**Background**

Car repair shops need a low-priced spare for a worn fuel level sender. It is a resistive sender with a float on a swinging arm. It sits inside the tank on the side of the fuel pump module, and its two leads run up to the module's flange. The existing dashboard gauge reads its resistance.

**Goals**

- Resistance of 38–42 Ω at full, 84.5–93.5 Ω at half swing and 275–291 Ω at empty, with no open circuit between.
- At least 110 mm of height travel at the middle of the float.
- Readings while filling and draining that differ by no more than 10 mm of fuel level.
- A life of 500,000 full sweeps in fuel.
- End stops that stand a 2 N push on the float, along its travel, during fitting.

**Constraints**

- Mount: an upright T-rail whose head is 18 mm wide and 2 mm thick. It has a pocket at its foot for a nose 5.5 × 1.5 mm, and a notch in its face near the top. The sender goes on and comes off by hand, with no loose parts.
- Room: the housing fits in 45 mm width and 60 mm height. Nothing stands more than 90 mm in front of the rail, and the arm and float sweep within 145 mm of the pivot.
- Mass: 35 g at most, as the rail is light and is shaken.
- Connection: two flat blades, 2.8 × 0.8 mm to DIN 46244, reached by leads at least 120 mm long.
- Supply: up to 10 mA from 5 V, through the gauge's series resistor. The sender must also bear 5 V straight across its leads, at any level, in air of 40 °C.
- Environment: petrol and ethanol blends, liquid and vapour, at −40 to 80 °C.
- Volume: 100,000 a year. This is a cheap product, and cost decides between solutions that work.

## Design

Positions are from the pivot axis at the housing's back: x to the right, y up, z forward.

## What the fuel can push, and what a hand can push

**1. Treat torque as the scarce quantity.** A float that fits the tank gives little torque, and friction appears directly as a difference between filling and draining. I want the float's lift to give twice the torque of wire weight plus friction.

**2. Size the stops for the hand.** The 2 N fitting push exceeds anything the float's buoyancy can do.

## Reaching 110 mm of level from a small box

**3. Put the float 112 mm from the pivot and swing it 68.4°.** Its middle travels 126 mm. An 80 mm arm would need 87° for the least travel allowed and would lose 29% of the lift's lever. The chosen float sweeps to about 130 mm from the pivot, inside the 145 mm limit.

**4. Double the wire back over the pivot.** The pivot lies 9.7 mm from the left edge, which leaves the right side for the resistor. A straight arm to the left would leave the box at once, and the 12.5 mm pivot boss takes most of that strip, so there is no room for stops. Instead a short leg runs right between two posts, and a hairpin brings the wire back left. The stops then act 23 and 25 mm from the pivot. The price is one more bend and some extra wire.

**5. Use 2.4 mm stainless spring wire.** At 2 N the long leg bends most beside the elbow: 2 × 142 / 1.36 is about 210 MPa, which is low for spring wire that yields above 1000 MPa. Bends have a 4.8 mm centreline radius, or 1.5 diameters inside.

**6. Make the float of closed-cell nitrile foam, 26.5 mm across and 46 mm long.** A hollow moulded float needs a welded joint that can leak. Foam has none, but it must be a hard, fuel-proof grade to keep its lift.
- Lift: 24.5 cm³ × (0.74 − 0.18) = 13.7 g, or 15 N·mm at 112 mm.
- Against it: 3.0 N·mm of wire weight and an estimated 2.7 N·mm of friction. The ratio is 2.6.
- A 20 mm float of the same length has 57% of the volume and a ratio of about 1.5.

## Reading the angle without stealing torque

**7. Let the fuel into the housing.** A shaft seal would keep it out, but its drag would widen the filling and draining difference. Near the stops, float and wire bring the arm down with only 6.5 N·mm. Windows in the walls let fuel in and out, and two openings in the bottom wall drain it.

**8. Use a glass-epoxy card with hard-gold bars and chip resistors.** Fired thick film on ceramic gives finer steps and resists fuel well, but it is a specialist part. An ordinary board house can supply this card, 22.2 × 34.8 × 1 mm. Its 29 bars step about every 4.8 mm of level: 68.4° / 28 = 2.4°, at 112 mm. Skewed bars let a finger reach the next before it leaves the last. The solder mask has one common window over them, because webs of mask between the bars would lift the tips. The model has only the bare board; its copper, resistors and mask aren't in it yet.

**9. Bridge two tracks with one wiper.** Two fingers ride on the bars at 14.5 mm mean radius and two on a collector at 8.5 mm, so no wire has to flex. Each phosphor bronze finger is 1.2 × 0.15 mm and sprung by 1.8 mm. A stiff root would give 0.14 N, and its own give leaves about 0.13 N. Silver-palladium tips carry the wear.

**10. Key the wiper to the arm by a ground flat.** The flat is 0.4 mm deep and enters a D-bore in the rotor, so nothing is adjusted. A plain acetal rotor would insulate the arm, and static could spark from it in the vapour. I use carbon-filled acetal, to drain the arm through the wiper to the leads.

**11. Spread heat from the end resistor.** With 5 V across the leads at full, it takes 25 / 40 = 0.62 W. I use a 1 W part with copper spreaders on both faces of the card.

## Holding two bearings in line across a snap joint

**12. Carry the pivot at both ends.** The wire turns in a nickel-plated brass bushing in the cover, with 0.1 mm of play. The rotor's journal turns in the base. Two tight dowels align the halves, and they enter their sockets 0.6 mm before the journal reaches its bearing.

**13. Close the box with six hooks.** They need no screws or welding. Their catches slope 20°, which draws the cover onto four ribs.

**14. Check the push beyond the wire.**
- Post: 2 × 112 / 23 = 9.7 N, acting 6.1 mm above the cover. 59 / 9.2 = 6 MPa.
- Bushing: (2 × 52 + 9.7 × 14.9) / 8.25 = 30 N.
- Dowels: the cover passes on 30 − 9.7 = 20 N, and the post's push also twists it, so the worse dowel takes about 14 N. That is at least 14 × 4.1 / 1.6 = 36 MPa at its foot.

## Rail and blades

**15. Slide four claws down the rail.** The lower tongue enters the pocket, and a latch drops a 0.8 mm barb into the notch. About 3 N on the upper tongue frees it.

**16. Press flat terminals through the top wall.** Their teeth catch behind it, and slender tails are then formed down to the card. Bought receptacles in nylon sleeves fit the blades.

## Making 100,000 a year

- **Base, cover, rotor:** injection-moulded acetal, which bears fuel and slides well; the rotor's is carbon-filled. The base's windows open to the back, so one slide in the top wall is enough. The cover is moulded round the bushing.
- **Sleeve:** injection-moulded PA6, with cores that meet at the latch step.
- **Float:** foamed in a split mould. A slide forms its slot and bore.
- **Terminal, wiper:** progressive dies. The terminal is tinned, and the wiper stays bare for welding.
- **Bushing:** cold headed, pierced, grooved, reamed and plated, with no undercut in the bore.
- **Arm:** CNC bent from coil, then ground for the flat.
- **Card:** etched, plated, populated and coated, with its tracks and tail pads left bare.
- **Bought:** four contact tips, two push-on retainers, two receptacles, lead wire and solder.

## Assembly

1. Lay the card on the base's pegs and heat-stake them.
2. Crimp the receptacles to the leads. Solder the leads to the loose terminals, away from the acetal.
3. Press the terminals in, form their tails down, solder them to the card and wash.
4. Weld the tips to the wiper and stake it to the rotor.
5. Pass the arm through the cover's bushing, start a retainer, and press on the rotor.
6. Lower this group into the base until the hooks catch.
7. Fit the float and its retainer, then the sleeves.
8. Sweep the arm and check resistance and continuity.

## Check against the brief

| Target | Verdict |
|---|---|
| Resistance | Planned values fit 38–42, 84.5–93.5 and 275–291 Ω: 40.2, 89.2 and 283.8 Ω. Half reads 98.3 Ω, a miss, if the wiper sits over 1.1° toward empty; the card's next bar must come down to 93.5 Ω at most, and until then the final sweep must reject these |
| No open circuit | To be tested |
| Float travel | Met: 126 mm, at least 110 |
| Filling and draining | Estimate 3.5–7 mm, but about 11 mm with dry contacts, a miss against 10 mm; to be tested with a longer float |
| 500,000 sweeps | To be tested; gold wear estimated at 750,000 |
| 2 N push | To be tested; at least 36 MPa in the worse dowel, about 210 MPa in the wire |
| Housing | Met: 40.2 × 53.5 mm over draft and tongues, in 45 × 60 mm |
| Depth, sweep | Met: about 79 and 130 mm, within 90 and 145 mm |
| Mass | Met: 28 g, at most 35 |
| Rail, hand fitting | Rail and pocket met: claw room 18.2 × 2.1 mm for the 18 × 2 mm head, tongue 5.5 × 1.5 mm. The notch's size and height must be asked of the buyer; latch force to be tested |
| Blades, leads | Met: 2.8 × 0.8 mm receptacles, 135 mm leads for the 120 mm asked |
| 10 mA supply | Met: 0.01² × 40 = 4 mW in the 1 W end resistor |
| 5 V across leads | To be tested; end resistor estimated at 101 °C |
| Fuel and temperature | To be tested |
| 100,000 a year | The processes suit it; cycle times and mould cavities have to be worked out |
| Low cost | Not costed |

**Trade-offs, open points and changes due before release**
- With dry contacts the lift ratio falls to about 1.96, so friction is 15 / 1.96 − 3.0 = 4.7 N·mm. The float gains 0.0089 N of lift per mm of immersion, so near the stops filling and draining differ by 2 × 4.7 / (0.0089 × 112 × 0.83) = 11 mm. The float must grow beyond its 46 mm length, into the 11 mm of depth still free.
- At the worst tolerance stack a finger presses with only 0.08 N. The test for open circuits must include that force.
- Play in the pivot lets the arm's end rock about 1.5 mm each way.
- The coated card needs a long soak in ethanol. Ceramic would be safer there.
- Long exposure to 5 V across the leads, in dry air above about 45 °C, overheats the acetal next to the card. A short to the battery is not survived: at full it puts 12² / 40 = 3.6 W into the 1 W end resistor, which could light petrol vapour. This is a miss. Before release the card needs a sealed thermal fuse beside that resistor, which bears the 5 V but opens before the resistor gets that hot, tested at every level. Its opening temperature, its place on the card and its seal against fuel have to be worked out, and the model doesn't have it.
- The float's nitrile foam and the rotor's carbon-filled acetal are both special orders. The path that drains static from arm to leads and the rotor's friction have to be measured.
- Some mould faces shut off at only 0.6–1° and will wear and flash sooner.

design.py (build123d, millimetres) builds the pieces and their assembly, and ends with product, the parts list, where each made piece names the folder of its shop programs. Its other words: bodies: what moves as one, the first standing still; joins: how the copies of a body hold; joints: a tree, each at 0 in the pose drawn; holds_by: the pair that keeps a setting, or hand, or load; flexible: thin and springy; stops: copies that meet at the end of a range; cables: drawn only; order: each copy with the way it comes from, and how far; show: about six seconds of the product at work; stands: false if it is held, hung or bolted down; mounted: what a wall, door or bench holds; set: formed after fitting; part_of: the larger machine; limbs: a latch, tab or flap that bends as part of its piece; yearly: how many are made in a year; spec: the ratings, loads, sizes and flows of such a product.

FILE: design.py
"""Fuel level sender: a float on a wire arm turns a wiper over a resistor card in a closed housing."""
from math import asin, atan2, cos, degrees, hypot, radians, sin, tan

from build123d import *


# Sizes stand in the housing's frame: origin on the pivot axis in the base's back, y up, z out of the cover.
DRAFT = 0.6

# Base
WIDTH, HEIGHT, CORNER, WALL = 40, 44.5, 4.5, 1.5
DEPTH = 11
MID_X, MID_Y = 10.3, 3
LEFT, RIGHT, BOTTOM, TOP = MID_X - WIDTH / 2, MID_X + WIDTH / 2, MID_Y - HEIGHT / 2, MID_Y + HEIGHT / 2
TONGUE_X, TOP_TONGUE_W, TOP_TONGUE_L, BOTTOM_TONGUE_W, BOTTOM_TONGUE_L = 13, 7.5, 5, 5.5, 4
TONGUE_HOLE, TONGUE_HOLE_D = (14.2, 27.4), 1.2
WINDOW_W, WINDOW_PITCH, END_WINDOW_X = 3.2, 27.5, 6.7
WINDOW_H, DRAIN_X = 5, 19.3
CATCHES = [  # on the wall's inside, x pointing out
    *(Pos(x, MID_Y + side * WINDOW_PITCH / 2) * Rot(Z=turn)
      for x, turn in ((LEFT + WALL, 180), (RIGHT - WALL, 0)) for side in (-1, 1)),
    *(Pos(END_WINDOW_X, y) * Rot(Z=turn) for y, turn in ((TOP - WALL, 90), (BOTTOM + WALL, -90)))]
RIB_W, RIB_OUT, RIB_PITCH = 1, 1, 24  # the cover's seats
DOWELS = [(-4, MID_Y + side * 17.3) for side in (-1, 1)]  # hold the bushing in line with the bearing
DOWEL_D, DOWEL_GRIP, DOWEL_TOP, SOCKET_D, SOCKET_Z = 2.4, 0.05, 9.2, 4.5, 5.6
BEARING_D, BEARING_BORE, BEARING_TOP, MOUTH = 7.2, 4.7, 4, 0.5

# Mount: four claws slide down a T-rail of the pump module until the lower tongue is home in its pocket
RAIL_W, RAIL_T, RAIL_PLAY, CRUSH_RIB_H = 18, 2, 0.1, 0.15
CLAW_L, CLAW_T, CLAW_LIP, CLAW_PITCH = 6, 1.3, 2, 26
CLAWS = [Pos(TONGUE_X, MID_Y + side * CLAW_PITCH / 2) * Rot(Z=turn) * Pos(RAIL_W / 2 + RAIL_PLAY, 0)
         for turn in (0, 180) for side in (-1, 1)]
# The upper tongue is the end of a latch, whose barb drops into the rail; pulled forward, it lets go
LATCH_ROOT, LATCH_Y, LATCH_BARB, LATCH_GAP, LATCH_ROOM = 12, 24.5, 0.8, 1, 2.8

# Cover
SEAM = 0.2
COVER_Z = DEPTH - WALL
BOSS_D, POST_D = 12.5, 4.6
FULL_POST, EMPTY_POST = (17.8, -15), (17.8, 17.6)
BOSS_H, POST_H, POST_CORE_D, POST_RIB_H = 2.2, 9, 2, 3.2
HOOK_W, HOOK_T, BARB, BARB_L = 2.6, 0.85, 0.7, 2.5
CATCH_SLOPE = 20  # draws the cover down on its seats
CREST_Z = WINDOW_H - (BARB - SEAM) * tan(radians(CATCH_SLOPE))

# Bushing
FLANGE_D, FUNNEL_D = 8.4, 6.8
FLANGE_T, FUNNEL_H, SHANK_D, SHANK_L, LEAD_IN, BORE_D = 0.8, 1.8, 6.5, 4.4, 0.6, 2.5
GROOVE_D, GROOVE_Z, GROOVE_W = 5.7, -2, 1.2  # keys it in the cover
BUSHING_Z = DEPTH + BOSS_H

# Arm: a short leg between the stop posts, a hairpin, a long leg, and a last leg through the float
WIRE, SHORT_LEG, LONG_LEG, LAST_LEG = 2.4, 26, 141.5, 19.5
BEND_R, LEG_Z, RISE, TWIST = 4.8, 17.1, 9.5, 9  # its bends in depth
ARM_END_Z, FLAT_L, FLAT_DEPTH, END_CHAMFER = 2.2, 5.3, 0.4, 0.2

# Float
FLOAT_D, CROWN, FLASH_W, FLASH_H = 26.5, 1, 0.4, 0.3
FLOAT_FRONT, FLOAT_BACK = 28, 18  # its length before and behind the wire
FLOAT_BORE, FLOAT_SLOT, SEAT_X, SEAT_W = 2.5, 2.6, -10.9, 7.2
FOAM_GRAVITY = 0.18

# Resistor card
CARD_Z, CARD_T = 3, 1
CARD_X0, CARD_X1, CARD_Y0, CARD_Y1 = 4.3, 26.5, -15.3, 19.5  # clear of the hooks as they bend
CARD_OUTLINE = [(CARD_X0, CARD_Y0), (CARD_X1, CARD_Y0), (CARD_X1, CARD_Y1), (CARD_X0, CARD_Y1)]
CARD_PEGS, CARD_PEG_D, CARD_HOLE_D, CARD_HEAD_D, HEAD_H = [(7.6, -12.5), (24.3, 17.3)], 1.75, 2, 3, 0.6
COLLECTOR_R, BARS_R = 8.5, 14.5

# Rotor and retainers
HUB_D, HUB_TOP, JOURNAL_D, JOURNAL_Z, END_PLAY, HUB_GRIP = 6.5, 8.5, 4.5, 1, 0.35, 0.05
PADDLE_Z, PADDLE_END = 6.3, 14.5
WIPER_PEG_D, WIPER_HOLE_D, WIPER_HEAD_D = 1.35, 1.5, 2.4
RETAINER_D, RETAINER_T, RETAINER_BORE, PRONG_D, PRONG_H = 6.4, 0.25, 2.25, 4.4, 0.35

# Wiper: two fingers on each track, each with a crowned contact tip, sprung by 1.8 mm for 0.13 N
LEAF_T, LEAF_R, SLOPE, PRELOAD, TOE = 0.15, 0.5, 10, 10, 1.6
FINGER_W, FINGER_PITCH, SLOT_R, ROOT_END = 1.2, 1.6, 0.15, PADDLE_END - 0.2
TIP_W, TIP_H, TIP_R = 1, 0.4, 1.5
FINGERS = [r + side * FINGER_PITCH / 2 for r in (COLLECTOR_R, BARS_R) for side in (-1, 1)]
LEAF_X0, LEAF_X1 = FINGERS[0] - FINGER_W / 2, FINGERS[-1] + FINGER_W / 2
ROOT_Z, TOE_Z = PADDLE_Z - LEAF_T / 2, CARD_Z + CARD_T + TIP_H + LEAF_T / 2
KNEE = TOE / 2 + (ROOT_Z - TOE_Z) / tan(radians(SLOPE))
SLOT_END = KNEE + 0.4
WIPER_PEGS = [(x, 12.9) for x in (COLLECTOR_R, BARS_R)]

# Terminals: a pad in free air, a barbed shank in the wall, and a slender tail that keeps the card's solder heat from it
TERMINAL_X, TERMINAL_PITCH = 13.8, 5.8
TERMINALS = [TERMINAL_X + side * TERMINAL_PITCH / 2 for side in (-1, 1)]
PAD_W, PAD_START, PAD_END, TERMINAL_T = 3.3, TOP + 0.1, 28.3, 0.5
TAIL_ROOM = 0.5  # the flat tail slides in clear of the thickest coated card
TERMINAL_Z = CARD_Z + CARD_T + TAIL_ROOM
NECK_W, NECK_GRIP, TOOTH, TOOTH_L, TAIL_W, TAIL_END = 2.2, 0.08, 0.15, 1.6, 1, 16.6
FOOT_L, SOLDER_GAP, TAIL_R = 2, 0.1, 2  # the tail as formed down onto its pad
TOOTH_Y = TOP - WALL - 0.1
TERMINAL_SIDE = [(TAIL_W / 2, TAIL_END), (TAIL_W / 2, TOOTH_Y - TOOTH_L), (NECK_W / 2 + TOOTH, TOOTH_Y), (NECK_W / 2, TOOTH_Y),
                 (NECK_W / 2, PAD_START), (PAD_W / 2, PAD_START), (PAD_W / 2, PAD_END)]
BEAD_W, BEAD_L, BEAD_H = 3.2, 2.6, 2

# Sleeves and receptacles, for a flat blade 2.8 x 0.8 to DIN 46244
SLEEVE_L, SLEEVE_W, MOUTH_W, MOUTH_L, LEAD_NOTCH_W, LEAD_NOTCH_L = 21.5, 6.2, 3, 1.2, 2, 2
SLEEVE_T, ROOM_W, ROOM_T, ROOM_Y = 4.6, 4.6, 2.5, 0.2
ROOF_Y, ROOF_Z = 0.8, 13  # holds the socket down on its lance
CHANNEL_W, CHANNEL_Y, STEP_Z, LANCE_W, LANCE_H, LANCE_PLAY = 1.7, -1.4, 14.7, 1.4, 0.6, 0.3
BLADE_W, BLADE_T, CONTACT_T, CONTACT_L, SOCKET_L = 2.8, 0.8, 0.3, 14, 6.5
CONTACT_Z = SLEEVE_L - MOUTH_L - CONTACT_L
SLEEVE_ANGLE = 143
SLEEVES = [Pos(at) * Rot(Z=SLEEVE_ANGLE) * Location(Plane.YZ) for at in ((-83.5, 120.7, 8), (-78.4, 122.6, 2.5))]

# Leads: 0.35 mm2, with fuel-proof insulation
LEAD_D = 1.4
LEAD_Z = TERMINAL_Z + TERMINAL_T + LEAD_D / 2
LEAD_RUNS = [[(8, 34), (-10.5, 58), (-21, 71), (-36.5, 79), (-50, 92), (-70, 109.5)],
             [(14, 34.5), (-4.5, 58.5), (-15, 71.5), (-30, 79), (-43.5, 92), (-64, 110.5)]]


def clear_of(post, side):
    """The short leg's angle when it lies against that side of a post."""
    post_r = POST_D / 2 - (LEG_Z - DEPTH) * tan(radians(DRAFT))
    return degrees(atan2(post[1], post[0]) + side * asin((post_r + WIRE / 2) / hypot(*post)))


FULL, EMPTY = clear_of(FULL_POST, 1), clear_of(EMPTY_POST, -1)
SWING = round(EMPTY - FULL, 1)
HOUSING = Pos(0, 0, BOTTOM_TONGUE_L - BOTTOM) * Location(Plane.XZ)
ARM = HOUSING * Rot(Z=FULL)

# In the arm's frame, x along the short leg; the float's axis runs through the middle of the last bend.
HEADING = Vector(-cos(radians(RISE)), 0, sin(radians(RISE)))
ELBOW_END = Vector(SHORT_LEG, 0, LEG_Z + BEND_R) + HEADING.rotate(Axis.Y, 90) * BEND_R
LONG_END = ELBOW_END + HEADING * LONG_LEG
INWARD = Vector(0, 1, 0).rotate(Axis((0, 0, 0), HEADING), TWIST)
FLOAT = ARM * Location(Plane(LONG_END + INWARD * BEND_R, x_dir=-INWARD, z_dir=HEADING.cross(INWARD)))


def studs(points, z, sense, d, grip, head_d, staked):
    """Pegs that rise from z through a piece of thickness grip, before or after heat staking."""
    spare = 0 if staked else HEAD_H * (head_d / d) ** 2
    with BuildPart(mode=Mode.PRIVATE) as pegs:
        with BuildSketch(Plane.XY.offset(z)), Locations(points):
            Circle(d / 2)
        extrude(amount=sense * (grip + spare))
        if staked:
            with BuildSketch(Plane.XY.offset(z + sense * grip)), Locations(points):
                Circle(head_d / 2)
            extrude(amount=sense * HEAD_H)
    return pegs.part


def windows():
    """What the base's mould pierces from behind: the hooks' windows, the drain, the latch's slots and the tongue's hole."""
    with BuildPart(mode=Mode.PRIVATE) as blades:
        with BuildSketch(), Locations(*CATCHES, Pos(DRAIN_X, BOTTOM + WALL) * Rot(Z=-90)), Locations((WALL / 2, 0)):
            Rectangle(WALL + 0.6, WINDOW_W)
        extrude(amount=WINDOW_H, taper=1)
        with BuildSketch():
            with Locations((TONGUE_X, (LATCH_ROOT + TOP + LATCH_GAP) / 2)), GridLocations(TOP_TONGUE_W - LATCH_GAP, 0, 2, 1):
                Rectangle(LATCH_GAP, TOP + LATCH_GAP - LATCH_ROOT)
            with Locations(TONGUE_HOLE):
                Circle(TONGUE_HOLE_D / 2)
        extrude(amount=WALL)
    return blades.part


def claw_rooms():
    """The rail's room in each claw, open through the floor; a crush rib takes up the side play."""
    with BuildPart(mode=Mode.PRIVATE) as rooms:
        with BuildSketch(Plane.XY.offset(-RAIL_T - RAIL_PLAY)), Locations(CLAWS):
            Rectangle(CLAW_LIP + 0.3, CLAW_L + 0.6, align=(Align.MAX, Align.CENTER))
            with Locations((1 - CRUSH_RIB_H, 0)):
                Circle(1, mode=Mode.SUBTRACT)
        extrude(amount=RAIL_T + RAIL_PLAY + WALL, taper=-DRAFT)
    return rooms.part


def top_openings(end=TOP + TOP_TONGUE_L):
    """Through the top wall: the room that the tapered latch bends into, and the terminals' slots."""
    with BuildPart(mode=Mode.PRIVATE) as openings:
        with BuildSketch(Plane.YZ.offset(TONGUE_X)):
            Polygon((LATCH_ROOT, WALL), (end, WALL - (end - LATCH_ROOT) * tan(radians(DRAFT))), (end, LATCH_ROOM),
                    (LATCH_ROOT, LATCH_ROOM), align=None)
        extrude(amount=TOP_TONGUE_W / 2, both=True)
        with Locations([(x, TOOTH_Y, TERMINAL_Z) for x in TERMINALS]):
            Box(NECK_W - NECK_GRIP, end - TOOTH_Y, TERMINAL_T, align=(Align.CENTER, Align.MIN, Align.MIN))
    return openings.part


def make_terminal(formed=True):
    with BuildPart() as terminal:
        with BuildSketch(Plane.XY.offset(TERMINAL_Z)):
            Polygon(*TERMINAL_SIDE, *[(-x, y) for x, y in reversed(TERMINAL_SIDE)], align=None)
        extrude(amount=TERMINAL_T)
        if formed:
            # Tail: once the terminal is home, a tool grips its root and presses its foot down to the card
            root, high = TOOTH_Y - TOOTH_L, TERMINAL_Z + TERMINAL_T / 2
            low = high - TAIL_ROOM + SOLDER_GAP
            split(bisect_by=Plane.XZ.offset(-root), keep=Keep.BOTTOM)
            with BuildLine(Plane.YZ) as run:
                FilletPolyline((root, high), (root - 0.2, high), (TAIL_END + FOOT_L, low), (TAIL_END, low), radius=TAIL_R)
            sweep(terminal.faces().sort_by(Axis.Y)[0], path=run.line)
    return terminal.part


def make_base(staked=True):
    with BuildPart() as base:
        # Tray
        with BuildSketch(Plane.XY.offset(DEPTH)), Locations((MID_X, MID_Y)):
            RectangleRounded(WIDTH, HEIGHT, CORNER)
        extrude(amount=-DEPTH, taper=-DRAFT)
        fillet(base.edges().group_by(Axis.Z)[-1], 0.3)
        with BuildSketch(Plane.XY.offset(DEPTH)), Locations((MID_X, MID_Y)):
            RectangleRounded(WIDTH - 2 * WALL, HEIGHT - 2 * WALL, CORNER - WALL)
        extrude(amount=WALL - DEPTH, taper=DRAFT, mode=Mode.SUBTRACT)
        fillet(base.edges(Select.LAST).group_by(Axis.Z)[0], 0.5)
        # Bearing of the rotor
        with BuildSketch(Plane.XY.offset(WALL)):
            Circle(BEARING_D / 2)
        extrude(amount=BEARING_TOP - WALL)
        with Locations((0, 0, BEARING_TOP)):
            CounterSinkHole(BEARING_BORE / 2, BEARING_BORE / 2 + MOUTH, counter_sink_angle=90)
        # Tongues
        with BuildSketch() as tongues:
            with Locations((TONGUE_X, BOTTOM)):
                Rectangle(BOTTOM_TONGUE_W, BOTTOM_TONGUE_L, align=(Align.CENTER, Align.MAX))
            chamfer(tongues.vertices().group_by(Axis.Y)[0], 0.8)
            with Locations((TONGUE_X, TOP)):
                Rectangle(TOP_TONGUE_W, TOP_TONGUE_L, align=(Align.CENTER, Align.MIN))
        extrude(amount=WALL)
        add([windows(), top_openings()], mode=Mode.SUBTRACT)
        # Barb of the latch: a long lead-in below, a steep catch above
        with BuildSketch(Plane.YZ.offset(TONGUE_X)), Locations((LATCH_Y, 0)):
            Polygon((0, 0), (-3, 0), (-0.8, -LATCH_BARB), (-0.2, -LATCH_BARB), align=None)
        extrude(amount=TOP_TONGUE_W / 2 - LATCH_GAP, both=True)
        # Claws
        with BuildSketch(), Locations(CLAWS), Locations((-CLAW_LIP, 0)):
            Rectangle(CLAW_LIP + CLAW_T, CLAW_L, align=(Align.MIN, Align.CENTER))
        extrude(amount=-RAIL_T - RAIL_PLAY - CLAW_T, taper=DRAFT)
        add(claw_rooms(), mode=Mode.SUBTRACT)
        # Seats and dowels of the cover
        with BuildSketch(Plane.XY.offset(WALL)), Locations((MID_X, MID_Y)):
            with GridLocations(RIB_PITCH, HEIGHT - 2 * WALL, 2, 2):
                Rectangle(RIB_W + 0.2, 2 * RIB_OUT)
        extrude(amount=COVER_Z - WALL, taper=DRAFT)
        foot, tip = ((DOWEL_D + DOWEL_GRIP) / 2 + (SOCKET_Z - z) * tan(radians(DRAFT)) for z in (WALL, DOWEL_TOP))
        with Locations([(*at, WALL) for at in DOWELS]):
            Cone(foot, tip, DOWEL_TOP - WALL, align=(Align.CENTER, Align.CENTER, Align.MIN))
        chamfer(base.edges().filter_by_position(Axis.Z, DOWEL_TOP - 0.01, DOWEL_TOP + 0.01).filter_by(GeomType.CIRCLE), MOUTH)
        # Seats of the card: a rail through each peg
        with BuildSketch(Plane.XY.offset(WALL)):
            with Locations(CARD_PEGS):
                Circle(CARD_PEG_D / 2)
            with Locations([(x, CARD_Y0) for x, _ in CARD_PEGS]):
                Rectangle(RIB_W, CARD_Y1 - CARD_Y0, align=(Align.CENTER, Align.MIN))
        extrude(amount=CARD_Z - WALL)
        add(studs(CARD_PEGS, CARD_Z, 1, CARD_PEG_D, CARD_T, CARD_HEAD_D, staked))
    return base.part


def make_hook():
    with BuildPart() as hook:
        with BuildSketch(Plane.XZ), Locations((-SEAM, 0)):
            Polygon((-HOOK_T - 0.5, COVER_Z), (-HOOK_T - 0.1, COVER_Z - 0.5), (-HOOK_T, WINDOW_H - BARB_L), (-0.1, WINDOW_H - BARB_L),
                    (BARB, CREST_Z - 0.3), (BARB, CREST_Z), (0.05, CREST_Z + (BARB - 0.05) * tan(radians(CATCH_SLOPE))), (0, COVER_Z),
                    align=None)
        extrude(amount=HOOK_W / 2, both=True)
        with BuildSketch(Plane.XY.offset(COVER_Z)):
            Rectangle(4 * HOOK_T, HOOK_W)
        extrude(amount=-COVER_Z, taper=DRAFT, mode=Mode.INTERSECT)
    return hook.part


def make_cover():
    hook, bushing, inset = make_hook(), make_bushing(), WALL + SEAM
    with BuildPart() as cover:
        with BuildSketch(Plane.XY.offset(COVER_Z)), Locations((MID_X, MID_Y)):
            RectangleRounded(WIDTH - 2 * inset, HEIGHT - 2 * inset, CORNER - inset)
        extrude(amount=WALL)
        # Pivot boss
        with BuildSketch(Plane.XY.offset(DEPTH)):
            Circle(BOSS_D / 2)
        extrude(amount=BOSS_H, taper=1)
        fillet(cover.edges().group_by(Axis.Z)[-1], 0.3)
        Hole(GROOVE_D / 2)
        add(Pos(0, 0, BUSHING_Z) * bushing, mode=Mode.SUBTRACT)
        # Stop posts, cored from behind
        with BuildSketch(Plane.XY.offset(DEPTH)), Locations(FULL_POST, EMPTY_POST):
            Circle(POST_D / 2)
        extrude(amount=POST_H, taper=DRAFT)
        fillet(cover.edges().group_by(Axis.Z)[-1], 0.3)
        face = cover.faces().filter_by(Plane.XY).filter_by_position(Axis.Z, DEPTH, DEPTH)[0]
        fillet([edge for root in face.inner_wires() for edge in root.edges()], 0.2)
        with BuildSketch(Plane.XY.offset(COVER_Z)), Locations(FULL_POST, EMPTY_POST):
            Circle(POST_CORE_D / 2)
        extrude(amount=POST_H, taper=DRAFT, mode=Mode.SUBTRACT)
        # Two ribs under each post, along the arm's push
        with BuildSketch(Plane.XY.offset(COVER_Z)):
            for x, y in (FULL_POST, EMPTY_POST):
                with Locations(Pos(x, y) * Rot(Z=degrees(atan2(y, x)))), GridLocations(POST_CORE_D + RIB_W + 0.2, 0, 2, 1):
                    Rectangle(RIB_W, WIDTH)
            with Locations((MID_X, MID_Y)):
                Rectangle(WIDTH - 2 * inset - 0.6, HEIGHT - 2 * inset - 0.6, mode=Mode.INTERSECT)
        extrude(amount=-POST_RIB_H)
        # Sockets that grip the base's dowels on three flats
        with BuildSketch(Plane.XY.offset(COVER_Z)), Locations(DOWELS):
            Circle(SOCKET_D / 2)
        extrude(amount=SOCKET_Z - COVER_Z, taper=DRAFT)
        with BuildSketch(Plane.XY.offset(COVER_Z)), Locations(DOWELS):
            Circle(DOWEL_D / 2 + 0.15)
            with PolarLocations(DOWEL_D / 2, 3):
                Rectangle(1, DOWEL_D, align=(Align.MIN, Align.CENTER), mode=Mode.SUBTRACT)
        extrude(amount=SOCKET_Z - COVER_Z, mode=Mode.SUBTRACT)
        with Locations(CATCHES):
            add(hook)
    return cover.part


def make_bushing():
    with BuildPart() as bushing:
        with BuildSketch(Plane.XZ) as section:
            Polygon((BORE_D / 2, -SHANK_L), ((SHANK_D - LEAD_IN) / 2, -SHANK_L), (SHANK_D / 2, LEAD_IN - SHANK_L), (SHANK_D / 2, 0),
                    (FLANGE_D / 2, 0), (FLANGE_D / 2, FLANGE_T), (FUNNEL_D / 2, FLANGE_T), (BORE_D / 2, FLANGE_T - FUNNEL_H), align=None)
            fillet(section.vertices().group_by(Axis.Y)[-1], 0.4)
            with Locations((SHANK_D / 2, GROOVE_Z)):
                Rectangle(SHANK_D - GROOVE_D, GROOVE_W, mode=Mode.SUBTRACT)
        revolve(axis=Axis.Z)
    return bushing.part


def make_arm():
    with BuildPart() as arm:
        with BuildLine() as path:
            pivot = Line((0, 0, ARM_END_Z), (0, 0, LEG_Z - BEND_R))
            bend = TangentArc(pivot @ 1, (BEND_R, 0, LEG_Z), tangent=(0, 0, 1))
            leg = Line(bend @ 1, (SHORT_LEG, 0, LEG_Z))
            TangentArc(leg @ 1, ELBOW_END, tangent=(1, 0, 0))
            Line(ELBOW_END, LONG_END)
            last = TangentArc(LONG_END, LONG_END + (HEADING + INWARD) * BEND_R, tangent=HEADING)
            Line(last @ 1, last @ 1 + INWARD * LAST_LEG)
        with BuildSketch(Plane.XY.offset(ARM_END_Z)):
            Circle(WIRE / 2)
        sweep(path=path.wire())
        chamfer([end.edge() for end in arm.faces().filter_by(GeomType.PLANE)], END_CHAMFER)
        # Flat that drives the rotor
        with Locations((FLAT_DEPTH - WIRE / 2, 0, ARM_END_Z)):
            Box(WIRE, WIRE, FLAT_L, align=(Align.MAX, Align.CENTER, Align.MIN), mode=Mode.SUBTRACT)
    return arm.part

def float_passage(reach=FLOAT_D):
    """The float's slot, which keys it on the long leg, and its bore for the last leg"""
    with BuildPart(mode=Mode.PRIVATE) as passage:
        with BuildSketch():
            with Locations((0, BEND_R + FLOAT_SLOT / 2)):
                Rectangle(reach, FLOAT_D, align=(Align.MIN, Align.MAX))
            with Locations((BEND_R - WIRE / 2, BEND_R - FLOAT_SLOT / 2)):
                RectangleRounded(FLOAT_D, 2 * FLOAT_D, BEND_R - FLOAT_SLOT / 2, align=Align.MAX, mode=Mode.SUBTRACT)
        extrude(amount=FLOAT_SLOT / 2, both=True)
        with BuildSketch(Plane.YZ), Locations((BEND_R, 0)):
            Circle(FLOAT_BORE / 2)
        extrude(amount=SEAT_X - 1)
    return passage.part


def make_float():
    r = FLOAT_D / 2
    with BuildPart() as body:
        with BuildSketch(Plane.XZ) as section:
            with BuildLine():
                Polyline((0, -FLOAT_FRONT), (0, FLOAT_BACK), (r, FLOAT_BACK), (r, CROWN - FLOAT_FRONT))
                TangentArc((0, -FLOAT_FRONT), (r, CROWN - FLOAT_FRONT), tangent=(1, 0))
            make_face()
            fillet(section.vertices().group_by(Axis.X)[-1], 0.6)
        revolve(axis=Axis.Z)
        # Mould seam all round
        with BuildSketch(Plane.XZ):
            add(section.sketch_local)
            mirror(about=Plane.YZ)
            offset(amount=FLASH_H)
        extrude(amount=FLASH_W / 2, both=True)
        add(float_passage(), mode=Mode.SUBTRACT)
        # Seat of the retainer
        with Locations((SEAT_X, BEND_R - SEAT_W / 2)):
            Box(r, r, SEAT_W, align=(Align.MAX, Align.MIN, Align.CENTER), mode=Mode.SUBTRACT)
    return body.part


def drive_bore(ribs):
    """The rotor's D-shaped bore; as moulded it has two crush ribs, which press the arm onto its flat."""
    r = (WIRE - HUB_GRIP) / 2
    with BuildSketch(mode=Mode.PRIVATE) as bore:
        Circle(r)
        split(bisect_by=Plane.YZ.offset(FLAT_DEPTH - r))
        if ribs:
            with PolarLocations(r + CRUSH_RIB_H, 2, -45, 180):
                Circle(2 * CRUSH_RIB_H, mode=Mode.SUBTRACT)
    return bore.sketch


def make_rotor(fitted=True):
    shoulder, rim = BEARING_TOP + END_PLAY, LEAF_X1 + PADDLE_END - ROOT_END
    with BuildPart() as rotor:
        with BuildSketch(Plane.XY.offset(PADDLE_Z)) as paddle:
            Polygon((2, -2), (COLLECTOR_R + 1, KNEE - 3), (rim, KNEE - 0.5), (rim, PADDLE_END),
                    (LEAF_X0 - 1, PADDLE_END), (-2, 2), align=None)
            fillet(paddle.vertices(), 1)
            Circle(HUB_D / 2)
        extrude(amount=HUB_TOP - PADDLE_Z)
        with BuildSketch(Plane.XY.offset(PADDLE_Z)):
            Circle(HUB_D / 2)
        extrude(amount=shoulder - PADDLE_Z)
        with BuildSketch(Plane.XY.offset(shoulder)):
            Circle(JOURNAL_D / 2)
        extrude(amount=JOURNAL_Z - shoulder)
        chamfer(rotor.edges().group_by(Axis.Z)[0], 0.2)
        # D-bore with a ledge that stops on the end of the arm's flat, and a recess for the retainer's prongs
        extrude(drive_bore(ribs=not fitted), amount=HUB_TOP, mode=Mode.SUBTRACT)
        with Locations((0, 0, HUB_TOP)):
            CounterBoreHole(BORE_D / 2, PRONG_D / 2, PRONG_H + 0.2, depth=HUB_TOP - ARM_END_Z - FLAT_L)
        add(studs(WIPER_PEGS, PADDLE_Z, -1, WIPER_PEG_D, LEAF_T, WIPER_HEAD_D, fitted))
    return rotor.part


def make_wiper():
    with BuildPart() as wiper:
        with BuildLine(Plane.YZ.offset(LEAF_X0)) as run:
            FilletPolyline((ROOT_END, ROOT_Z), (KNEE, ROOT_Z), (TOE / 2, TOE_Z), (-TOE / 2, TOE_Z), radius=LEAF_R + LEAF_T / 2)
        with BuildSketch(Plane.XZ.offset(-ROOT_END)), Locations((LEAF_X0, ROOT_Z)):
            Rectangle(LEAF_X1 - LEAF_X0, LEAF_T, align=(Align.MIN, Align.CENTER))
        sweep(path=run.line)
        with BuildSketch():
            for a, b in zip(FINGERS, FINGERS[1:]):
                with Locations(((a + b) / 2, 0)):
                    RectangleRounded(b - a - FINGER_W, 2 * SLOT_END, SLOT_R)
            with Locations(WIPER_PEGS):
                Circle(WIPER_HOLE_D / 2)
        extrude(amount=HUB_TOP, mode=Mode.SUBTRACT)
    return wiper.part


def make_contact_tip():
    with BuildPart() as tip:
        with BuildSketch(Plane.YZ):
            Circle(TIP_R, align=(Align.CENTER, Align.MIN))
            Rectangle(TIP_W, TIP_H, align=(Align.CENTER, Align.MIN), mode=Mode.INTERSECT)
        extrude(amount=TIP_W / 2, both=True)
    return tip.part


def make_card():
    with BuildPart() as card:
        with BuildSketch():
            Polygon(*CARD_OUTLINE, align=None)
            with Locations(CARD_PEGS):
                Circle(CARD_HOLE_D / 2, mode=Mode.SUBTRACT)
        extrude(amount=CARD_T)
    return card.part


def make_retainer():
    rim, root, bite = RETAINER_D / 2, PRONG_D / 2, RETAINER_BORE / 2
    with BuildPart() as retainer:
        with BuildSketch(Plane.XZ):
            Polygon((bite, -PRONG_H), (root, 0), (rim, 0), (rim, RETAINER_T), (root, RETAINER_T),
                    (bite, RETAINER_T - PRONG_H), align=None)
        revolve(axis=Axis.Z)
        with BuildSketch(), PolarLocations(0, 2, angular_range=180):
            SlotOverall(PRONG_D - 0.2, 0.5)
        extrude(amount=1, both=True, mode=Mode.SUBTRACT)
    return retainer.part


def make_solder_bead():
    with BuildPart() as bead:
        with BuildSketch():
            RectangleRounded(BEAD_W, BEAD_L, 1.2)
        extrude(amount=BEAD_H)
        fillet(bead.edges().group_by(Axis.Z)[-1], 1.1)
    return bead.part


def sleeve_room():
    """The receptacle's room, open to the lead's end."""
    with BuildPart(mode=Mode.PRIVATE) as room:
        with BuildSketch(), Locations((0, ROOM_Y)):
            RectangleRounded(ROOM_W, ROOM_T, 0.45)
        extrude(amount=SLEEVE_L - MOUTH_L, taper=DRAFT)
        with BuildSketch(Plane.YZ):
            Polygon((ROOF_Y + 1, ROOF_Z - 1.5), (ROOF_Y + 1, SLEEVE_L), (ROOF_Y - 0.1, SLEEVE_L), (ROOF_Y, ROOF_Z), align=None)
        extrude(amount=BLADE_W / 2, both=True, mode=Mode.SUBTRACT)
        with BuildSketch(Plane.XZ):
            SlotOverall(2 * LEAD_NOTCH_L, LEAD_NOTCH_W, rotation=90)
        extrude(amount=-SLEEVE_T)
        split(bisect_by=Plane.XY)
    return room.part


def make_sleeve():
    with BuildPart() as sleeve:
        with BuildSketch():
            RectangleRounded(SLEEVE_W, SLEEVE_T, 0.8)
        extrude(amount=SLEEVE_L, taper=DRAFT)
        add(sleeve_room(), mode=Mode.SUBTRACT)
        # Mouth between two cheeks that stop the receptacle
        with Locations((0, 0, SLEEVE_L)):
            Box(MOUTH_W, SLEEVE_T, 2 * MOUTH_L, mode=Mode.SUBTRACT)
        # Channel that ends in the step for the lance
        with BuildSketch(Plane.XY.offset(STEP_Z)), Locations((0, CHANNEL_Y)):
            Rectangle(CHANNEL_W, 1, align=(Align.CENTER, Align.MIN))
        extrude(amount=SLEEVE_L - STEP_Z, taper=-DRAFT, mode=Mode.SUBTRACT)
    return sleeve.part


def make_receptacle():
    wide, high, socket = BLADE_W + 1, BLADE_T + 2 * CONTACT_T, CONTACT_L - SOCKET_L
    bed, step = -LEAD_D / 2 - CONTACT_T, STEP_Z + LANCE_PLAY - CONTACT_Z
    with BuildPart() as receptacle:
        # Socket with two rolled ears
        with BuildSketch(Plane.XY.offset(socket)), Locations((0, bed + high / 2)):
            RectangleRounded(wide, high, 0.6)
            RectangleRounded(wide - 2 * CONTACT_T, BLADE_T, 0.3, mode=Mode.SUBTRACT)
            Rectangle(1, high, align=(Align.CENTER, Align.MIN), mode=Mode.SUBTRACT)
        extrude(amount=SOCKET_L)
        # Crimp barrel and neck
        with BuildSketch():
            Circle(-bed)
            Circle(LEAD_D / 2, mode=Mode.SUBTRACT)
        extrude(amount=socket - 2)
        with Locations((0, bed, 0)):
            Box(LEAD_D, CONTACT_T, socket, align=(Align.CENTER, Align.MIN, Align.MIN))
        with BuildSketch(Plane.YZ):
            Polygon((bed + 0.1, step), (bed + 0.1, step + 3), (bed - LANCE_H, step), align=None)
        extrude(amount=LANCE_W / 2, both=True)
    return receptacle.part


def spot(frame, *point):
    return list((frame * Pos(point)).position)


def way(frame, *vector):
    return list((frame * Pos(vector)).position - frame.position)


def lead(x, run, sleeve, colour):
    """A lead from its terminal to the crimp barrel in its sleeve."""
    rise = (sleeve.position.Z - LEAD_Z) / len(run)
    points = [Vector(x, PAD_END - 1, LEAD_Z), *(Vector(*p, LEAD_Z + rise * (k + 1)) for k, p in enumerate(run)), sleeve.position]
    between = [["frame", spot(HOUSING, *p), way(HOUSING, *(b - a).normalized())] for a, p, b in zip(points, points[1:], points[2:])]
    return {"d": LEAD_D, "finish": f"{colour} plastic", "through": [
        ["frame", spot(HOUSING, *points[0]), way(HOUSING, 0, 1, 0)], *between,
        ["frame", spot(HOUSING * sleeve, 0, ROOM_Y, CONTACT_Z + 6), way(HOUSING * sleeve, 0, 0, 1)]]}


if __name__ == "__main__":
    terminal, bead, retainer = make_terminal(), make_solder_bead(), make_retainer()
    tip, sleeve, receptacle = make_contact_tip(), make_sleeve(), make_receptacle()
    assembly = Compound(children=[
        HOUSING * make_base(),  # Base-1
        *[HOUSING * Pos(x, 0) * terminal for x in TERMINALS],  # Terminal
        *[HOUSING * Pos(x, PAD_END - BEAD_L / 2, TERMINAL_Z + TERMINAL_T) * bead for x in TERMINALS],  # Solder bead
        HOUSING * Pos(0, 0, CARD_Z) * make_card(),  # Resistor card-1
        HOUSING * make_cover(),  # Cover-1
        HOUSING * Pos(0, 0, BUSHING_Z) * make_bushing(),  # Bushing-1
        ARM * make_arm(),  # Arm-1
        ARM * Pos(0, 0, HUB_TOP) * retainer,  # Retainer-1
        ARM * make_rotor(),  # Rotor-1
        ARM * make_wiper(),  # Wiper-1
        *[ARM * Pos(r, 0, CARD_Z + CARD_T) * tip for r in FINGERS],  # Contact tip
        FLOAT * make_float(),  # Float-1
        FLOAT * Pos(SEAT_X - RETAINER_T, BEND_R) * Rot(Y=90) * retainer,  # Retainer-2
        *[HOUSING * place * sleeve for place in SLEEVES],  # Sleeve
        *[HOUSING * place * Pos(0, ROOM_Y, CONTACT_Z) * receptacle for place in SLEEVES],  # Receptacle
    ])

FRONT, BACK, UP = way(HOUSING, 0, 0, 1), way(HOUSING, 0, 0, -1), way(HOUSING, 0, 1, 0)
TIPS = [f"Contact tip-{k + 1}" for k in range(len(FINGERS))]
product = {
    "name": "Fuel level sender",
    "yearly": 100000,
    "part_of": "in-tank fuel pump module",
    "stands": False,
    "mounted": ["Base-1"],
    "pieces": {
        "Base": {"folder": "base", "material": "acetal (POM)", "finish": "#e2e1e5 plastic", "set": True},
        "Cover": {"folder": "cover", "material": "acetal (POM)", "finish": "#e2e1e5 plastic"},
        "Terminal": {"folder": "terminal", "material": "brass C260", "finish": "tin", "set": True},
        "Resistor card": {"folder": "card", "material": "FR4"},
        "Bushing": {"folder": "bushing", "material": "brass C260", "finish": "nickel"},
        "Arm": {"folder": "arm", "material": "stainless spring steel 301", "finish": "stainless steel"},
        # A carbon-filled grade, to drain static from the arm to the wiper
        "Rotor": {"folder": "rotor", "material": "acetal (POM)", "finish": "black plastic", "set": True},
        "Wiper": {"folder": "wiper", "material": "phosphor bronze", "finish": "bronze", "flexible": True},
        # Hard, closed-cell, fuel-proof nitrile
        "Float": {"folder": "float", "material": "foam", "finish": "#232320 plastic"},
        # Milky and translucent
        "Sleeve": {"folder": "sleeve", "material": "PA6", "finish": "#dededc plastic"},
        "Contact tip": {"bought": "contact micro-profile AgPd30 on a weld backing, 1 x 0.4, cut from the reel",
                        "material": "silver-palladium", "finish": "silver", "grams": 0.004},
        "Retainer": {"bought": "push-on retaining washer for a 2.4 mm shaft", "material": "stainless spring steel 301",
                     "finish": "stainless steel", "flexible": True},
        "Receptacle": {"bought": "crimp receptacle 2.8 x 0.8 with locking lance, DIN 46340", "material": "brass C260",
                       "finish": "tin", "flexible": True},
        # Fed as wire and melted round the lead's strands
        "Solder bead": {"bought": "solder Sn96.5Ag3.5", "material": "tin", "finish": "tin", "grams": 0.1},
    },
    "bodies": {"frame": ["Base-1"], "arm": ["Arm-1", "Retainer-1", "Rotor-1", "Wiper-1", *TIPS, "Float-1", "Retainer-2"]},
    "joins": [
        *[["Base-1", f"Terminal-{k}", "press"] for k in (1, 2)],  # until their teeth are behind the wall
        *[[f"Terminal-{k}", "Resistor card-1", "solder"] for k in (1, 2)],
        *[[f"Solder bead-{k}", f"Terminal-{k}", "solder"] for k in (1, 2)],
        *[[f"Receptacle-{k}", f"Sleeve-{k}", "snap"] for k in (1, 2)],
        ["Base-1", "Resistor card-1", "stake"],
        ["Cover-1", "Base-1", "snap"],  # six hooks, over two tight dowels
        ["Cover-1", "Bushing-1", "overmould"],
        *[["Wiper-1", tip, "weld"] for tip in TIPS],  # resistance welds
        ["Rotor-1", "Wiper-1", "stake"],
        ["Arm-1", "Rotor-1", "press"],  # on the arm's flat and two crush ribs
        *[[f"Retainer-{k}", "Arm-1", "clamp"] for k in (1, 2)],
    ],
    # Full at 0, 40 ohms, where the fuel holds it; dry, it falls to empty at the end of the swing, 284 ohms
    "joints": [{"name": "level", "type": "hinge", "on": "frame", "moves": "arm", "at": spot(HOUSING, 0, 0, DEPTH),
                "axis": FRONT, "range": [0, SWING], "holds_by": "load"}],
    "stops": [{"joint": "level", "at": at, "between": ["Arm-1", "Cover-1"]} for at in (0, SWING)],
    "limbs": [{"name": "latch", "of": "Base-1", "at": spot(HOUSING, TONGUE_X, LATCH_ROOT, WALL / 2), "axis": [1, 0, 0], "range": [0, 5.5],
               "box": [[TONGUE_X - TOP_TONGUE_W / 2, LATCH_ROOT, -WALL], [TONGUE_X + TOP_TONGUE_W / 2, TOP + TOP_TONGUE_L, WALL]]}],
    "cables": [lead(*each) for each in zip(TERMINALS, LEAD_RUNS, SLEEVES, ("#23222f", "#4a5cb0"))],
    "order": [
        {"put": ["Base-1"]},
        {"put": ["Resistor card-1"], "from": FRONT, "travel": 15},
        # Each lead is soldered to its terminal on the bench, away from the acetal; once home, the tail is formed down and soldered
        *[step for k in (1, 2) for step in (
            {"group": f"lead {k}", "steps": [{"put": [f"Terminal-{k}"]}, {"put": [f"Solder bead-{k}"], "from": FRONT, "travel": 10}]},
            {"put": [f"@lead {k}"], "from": UP, "travel": 15})],
        {"group": "rotor", "steps": [
            {"put": ["Wiper-1"]},
            {"put": TIPS, "from": BACK, "travel": 5},
            {"put": ["Rotor-1"], "from": FRONT, "travel": 10}]},
        {"group": "head", "steps": [
            # The cover is moulded round the bushing, not slid over it
            {"put": ["Bushing-1"]},
            {"put": ["Cover-1"], "from": BACK, "travel": 20},
            {"put": ["Arm-1"], "from": FRONT, "travel": 25},
            {"put": ["Retainer-1"], "from": BACK, "travel": 12},
            {"put": ["@rotor"], "from": BACK, "travel": 12}]},
        {"put": ["@head"], "from": FRONT, "travel": 15},
        {"put": ["Float-1"], "from": way(FLOAT, -1, 0, 0), "travel": 40},
        {"put": ["Retainer-2"], "from": way(FLOAT, -1, 0, 0), "travel": 15},
        # The leads come with their receptacles crimped on
        {"put": ["Receptacle-1", "Receptacle-2"], "from": FRONT, "travel": 15},
        *[{"put": [f"Sleeve-{k + 1}"], "from": way(HOUSING * place, 0, 0, 1), "travel": 30} for k, place in enumerate(SLEEVES)],
    ],
    "show": [{"move": {"level": SWING}, "seconds": 2.5}, {"move": {"level": SWING / 2}, "seconds": 1.5},
             {"move": {"level": 0}, "seconds": 2}],
    "spec": {"volts": 5, "watts": 0.05, "grams": 28},
}
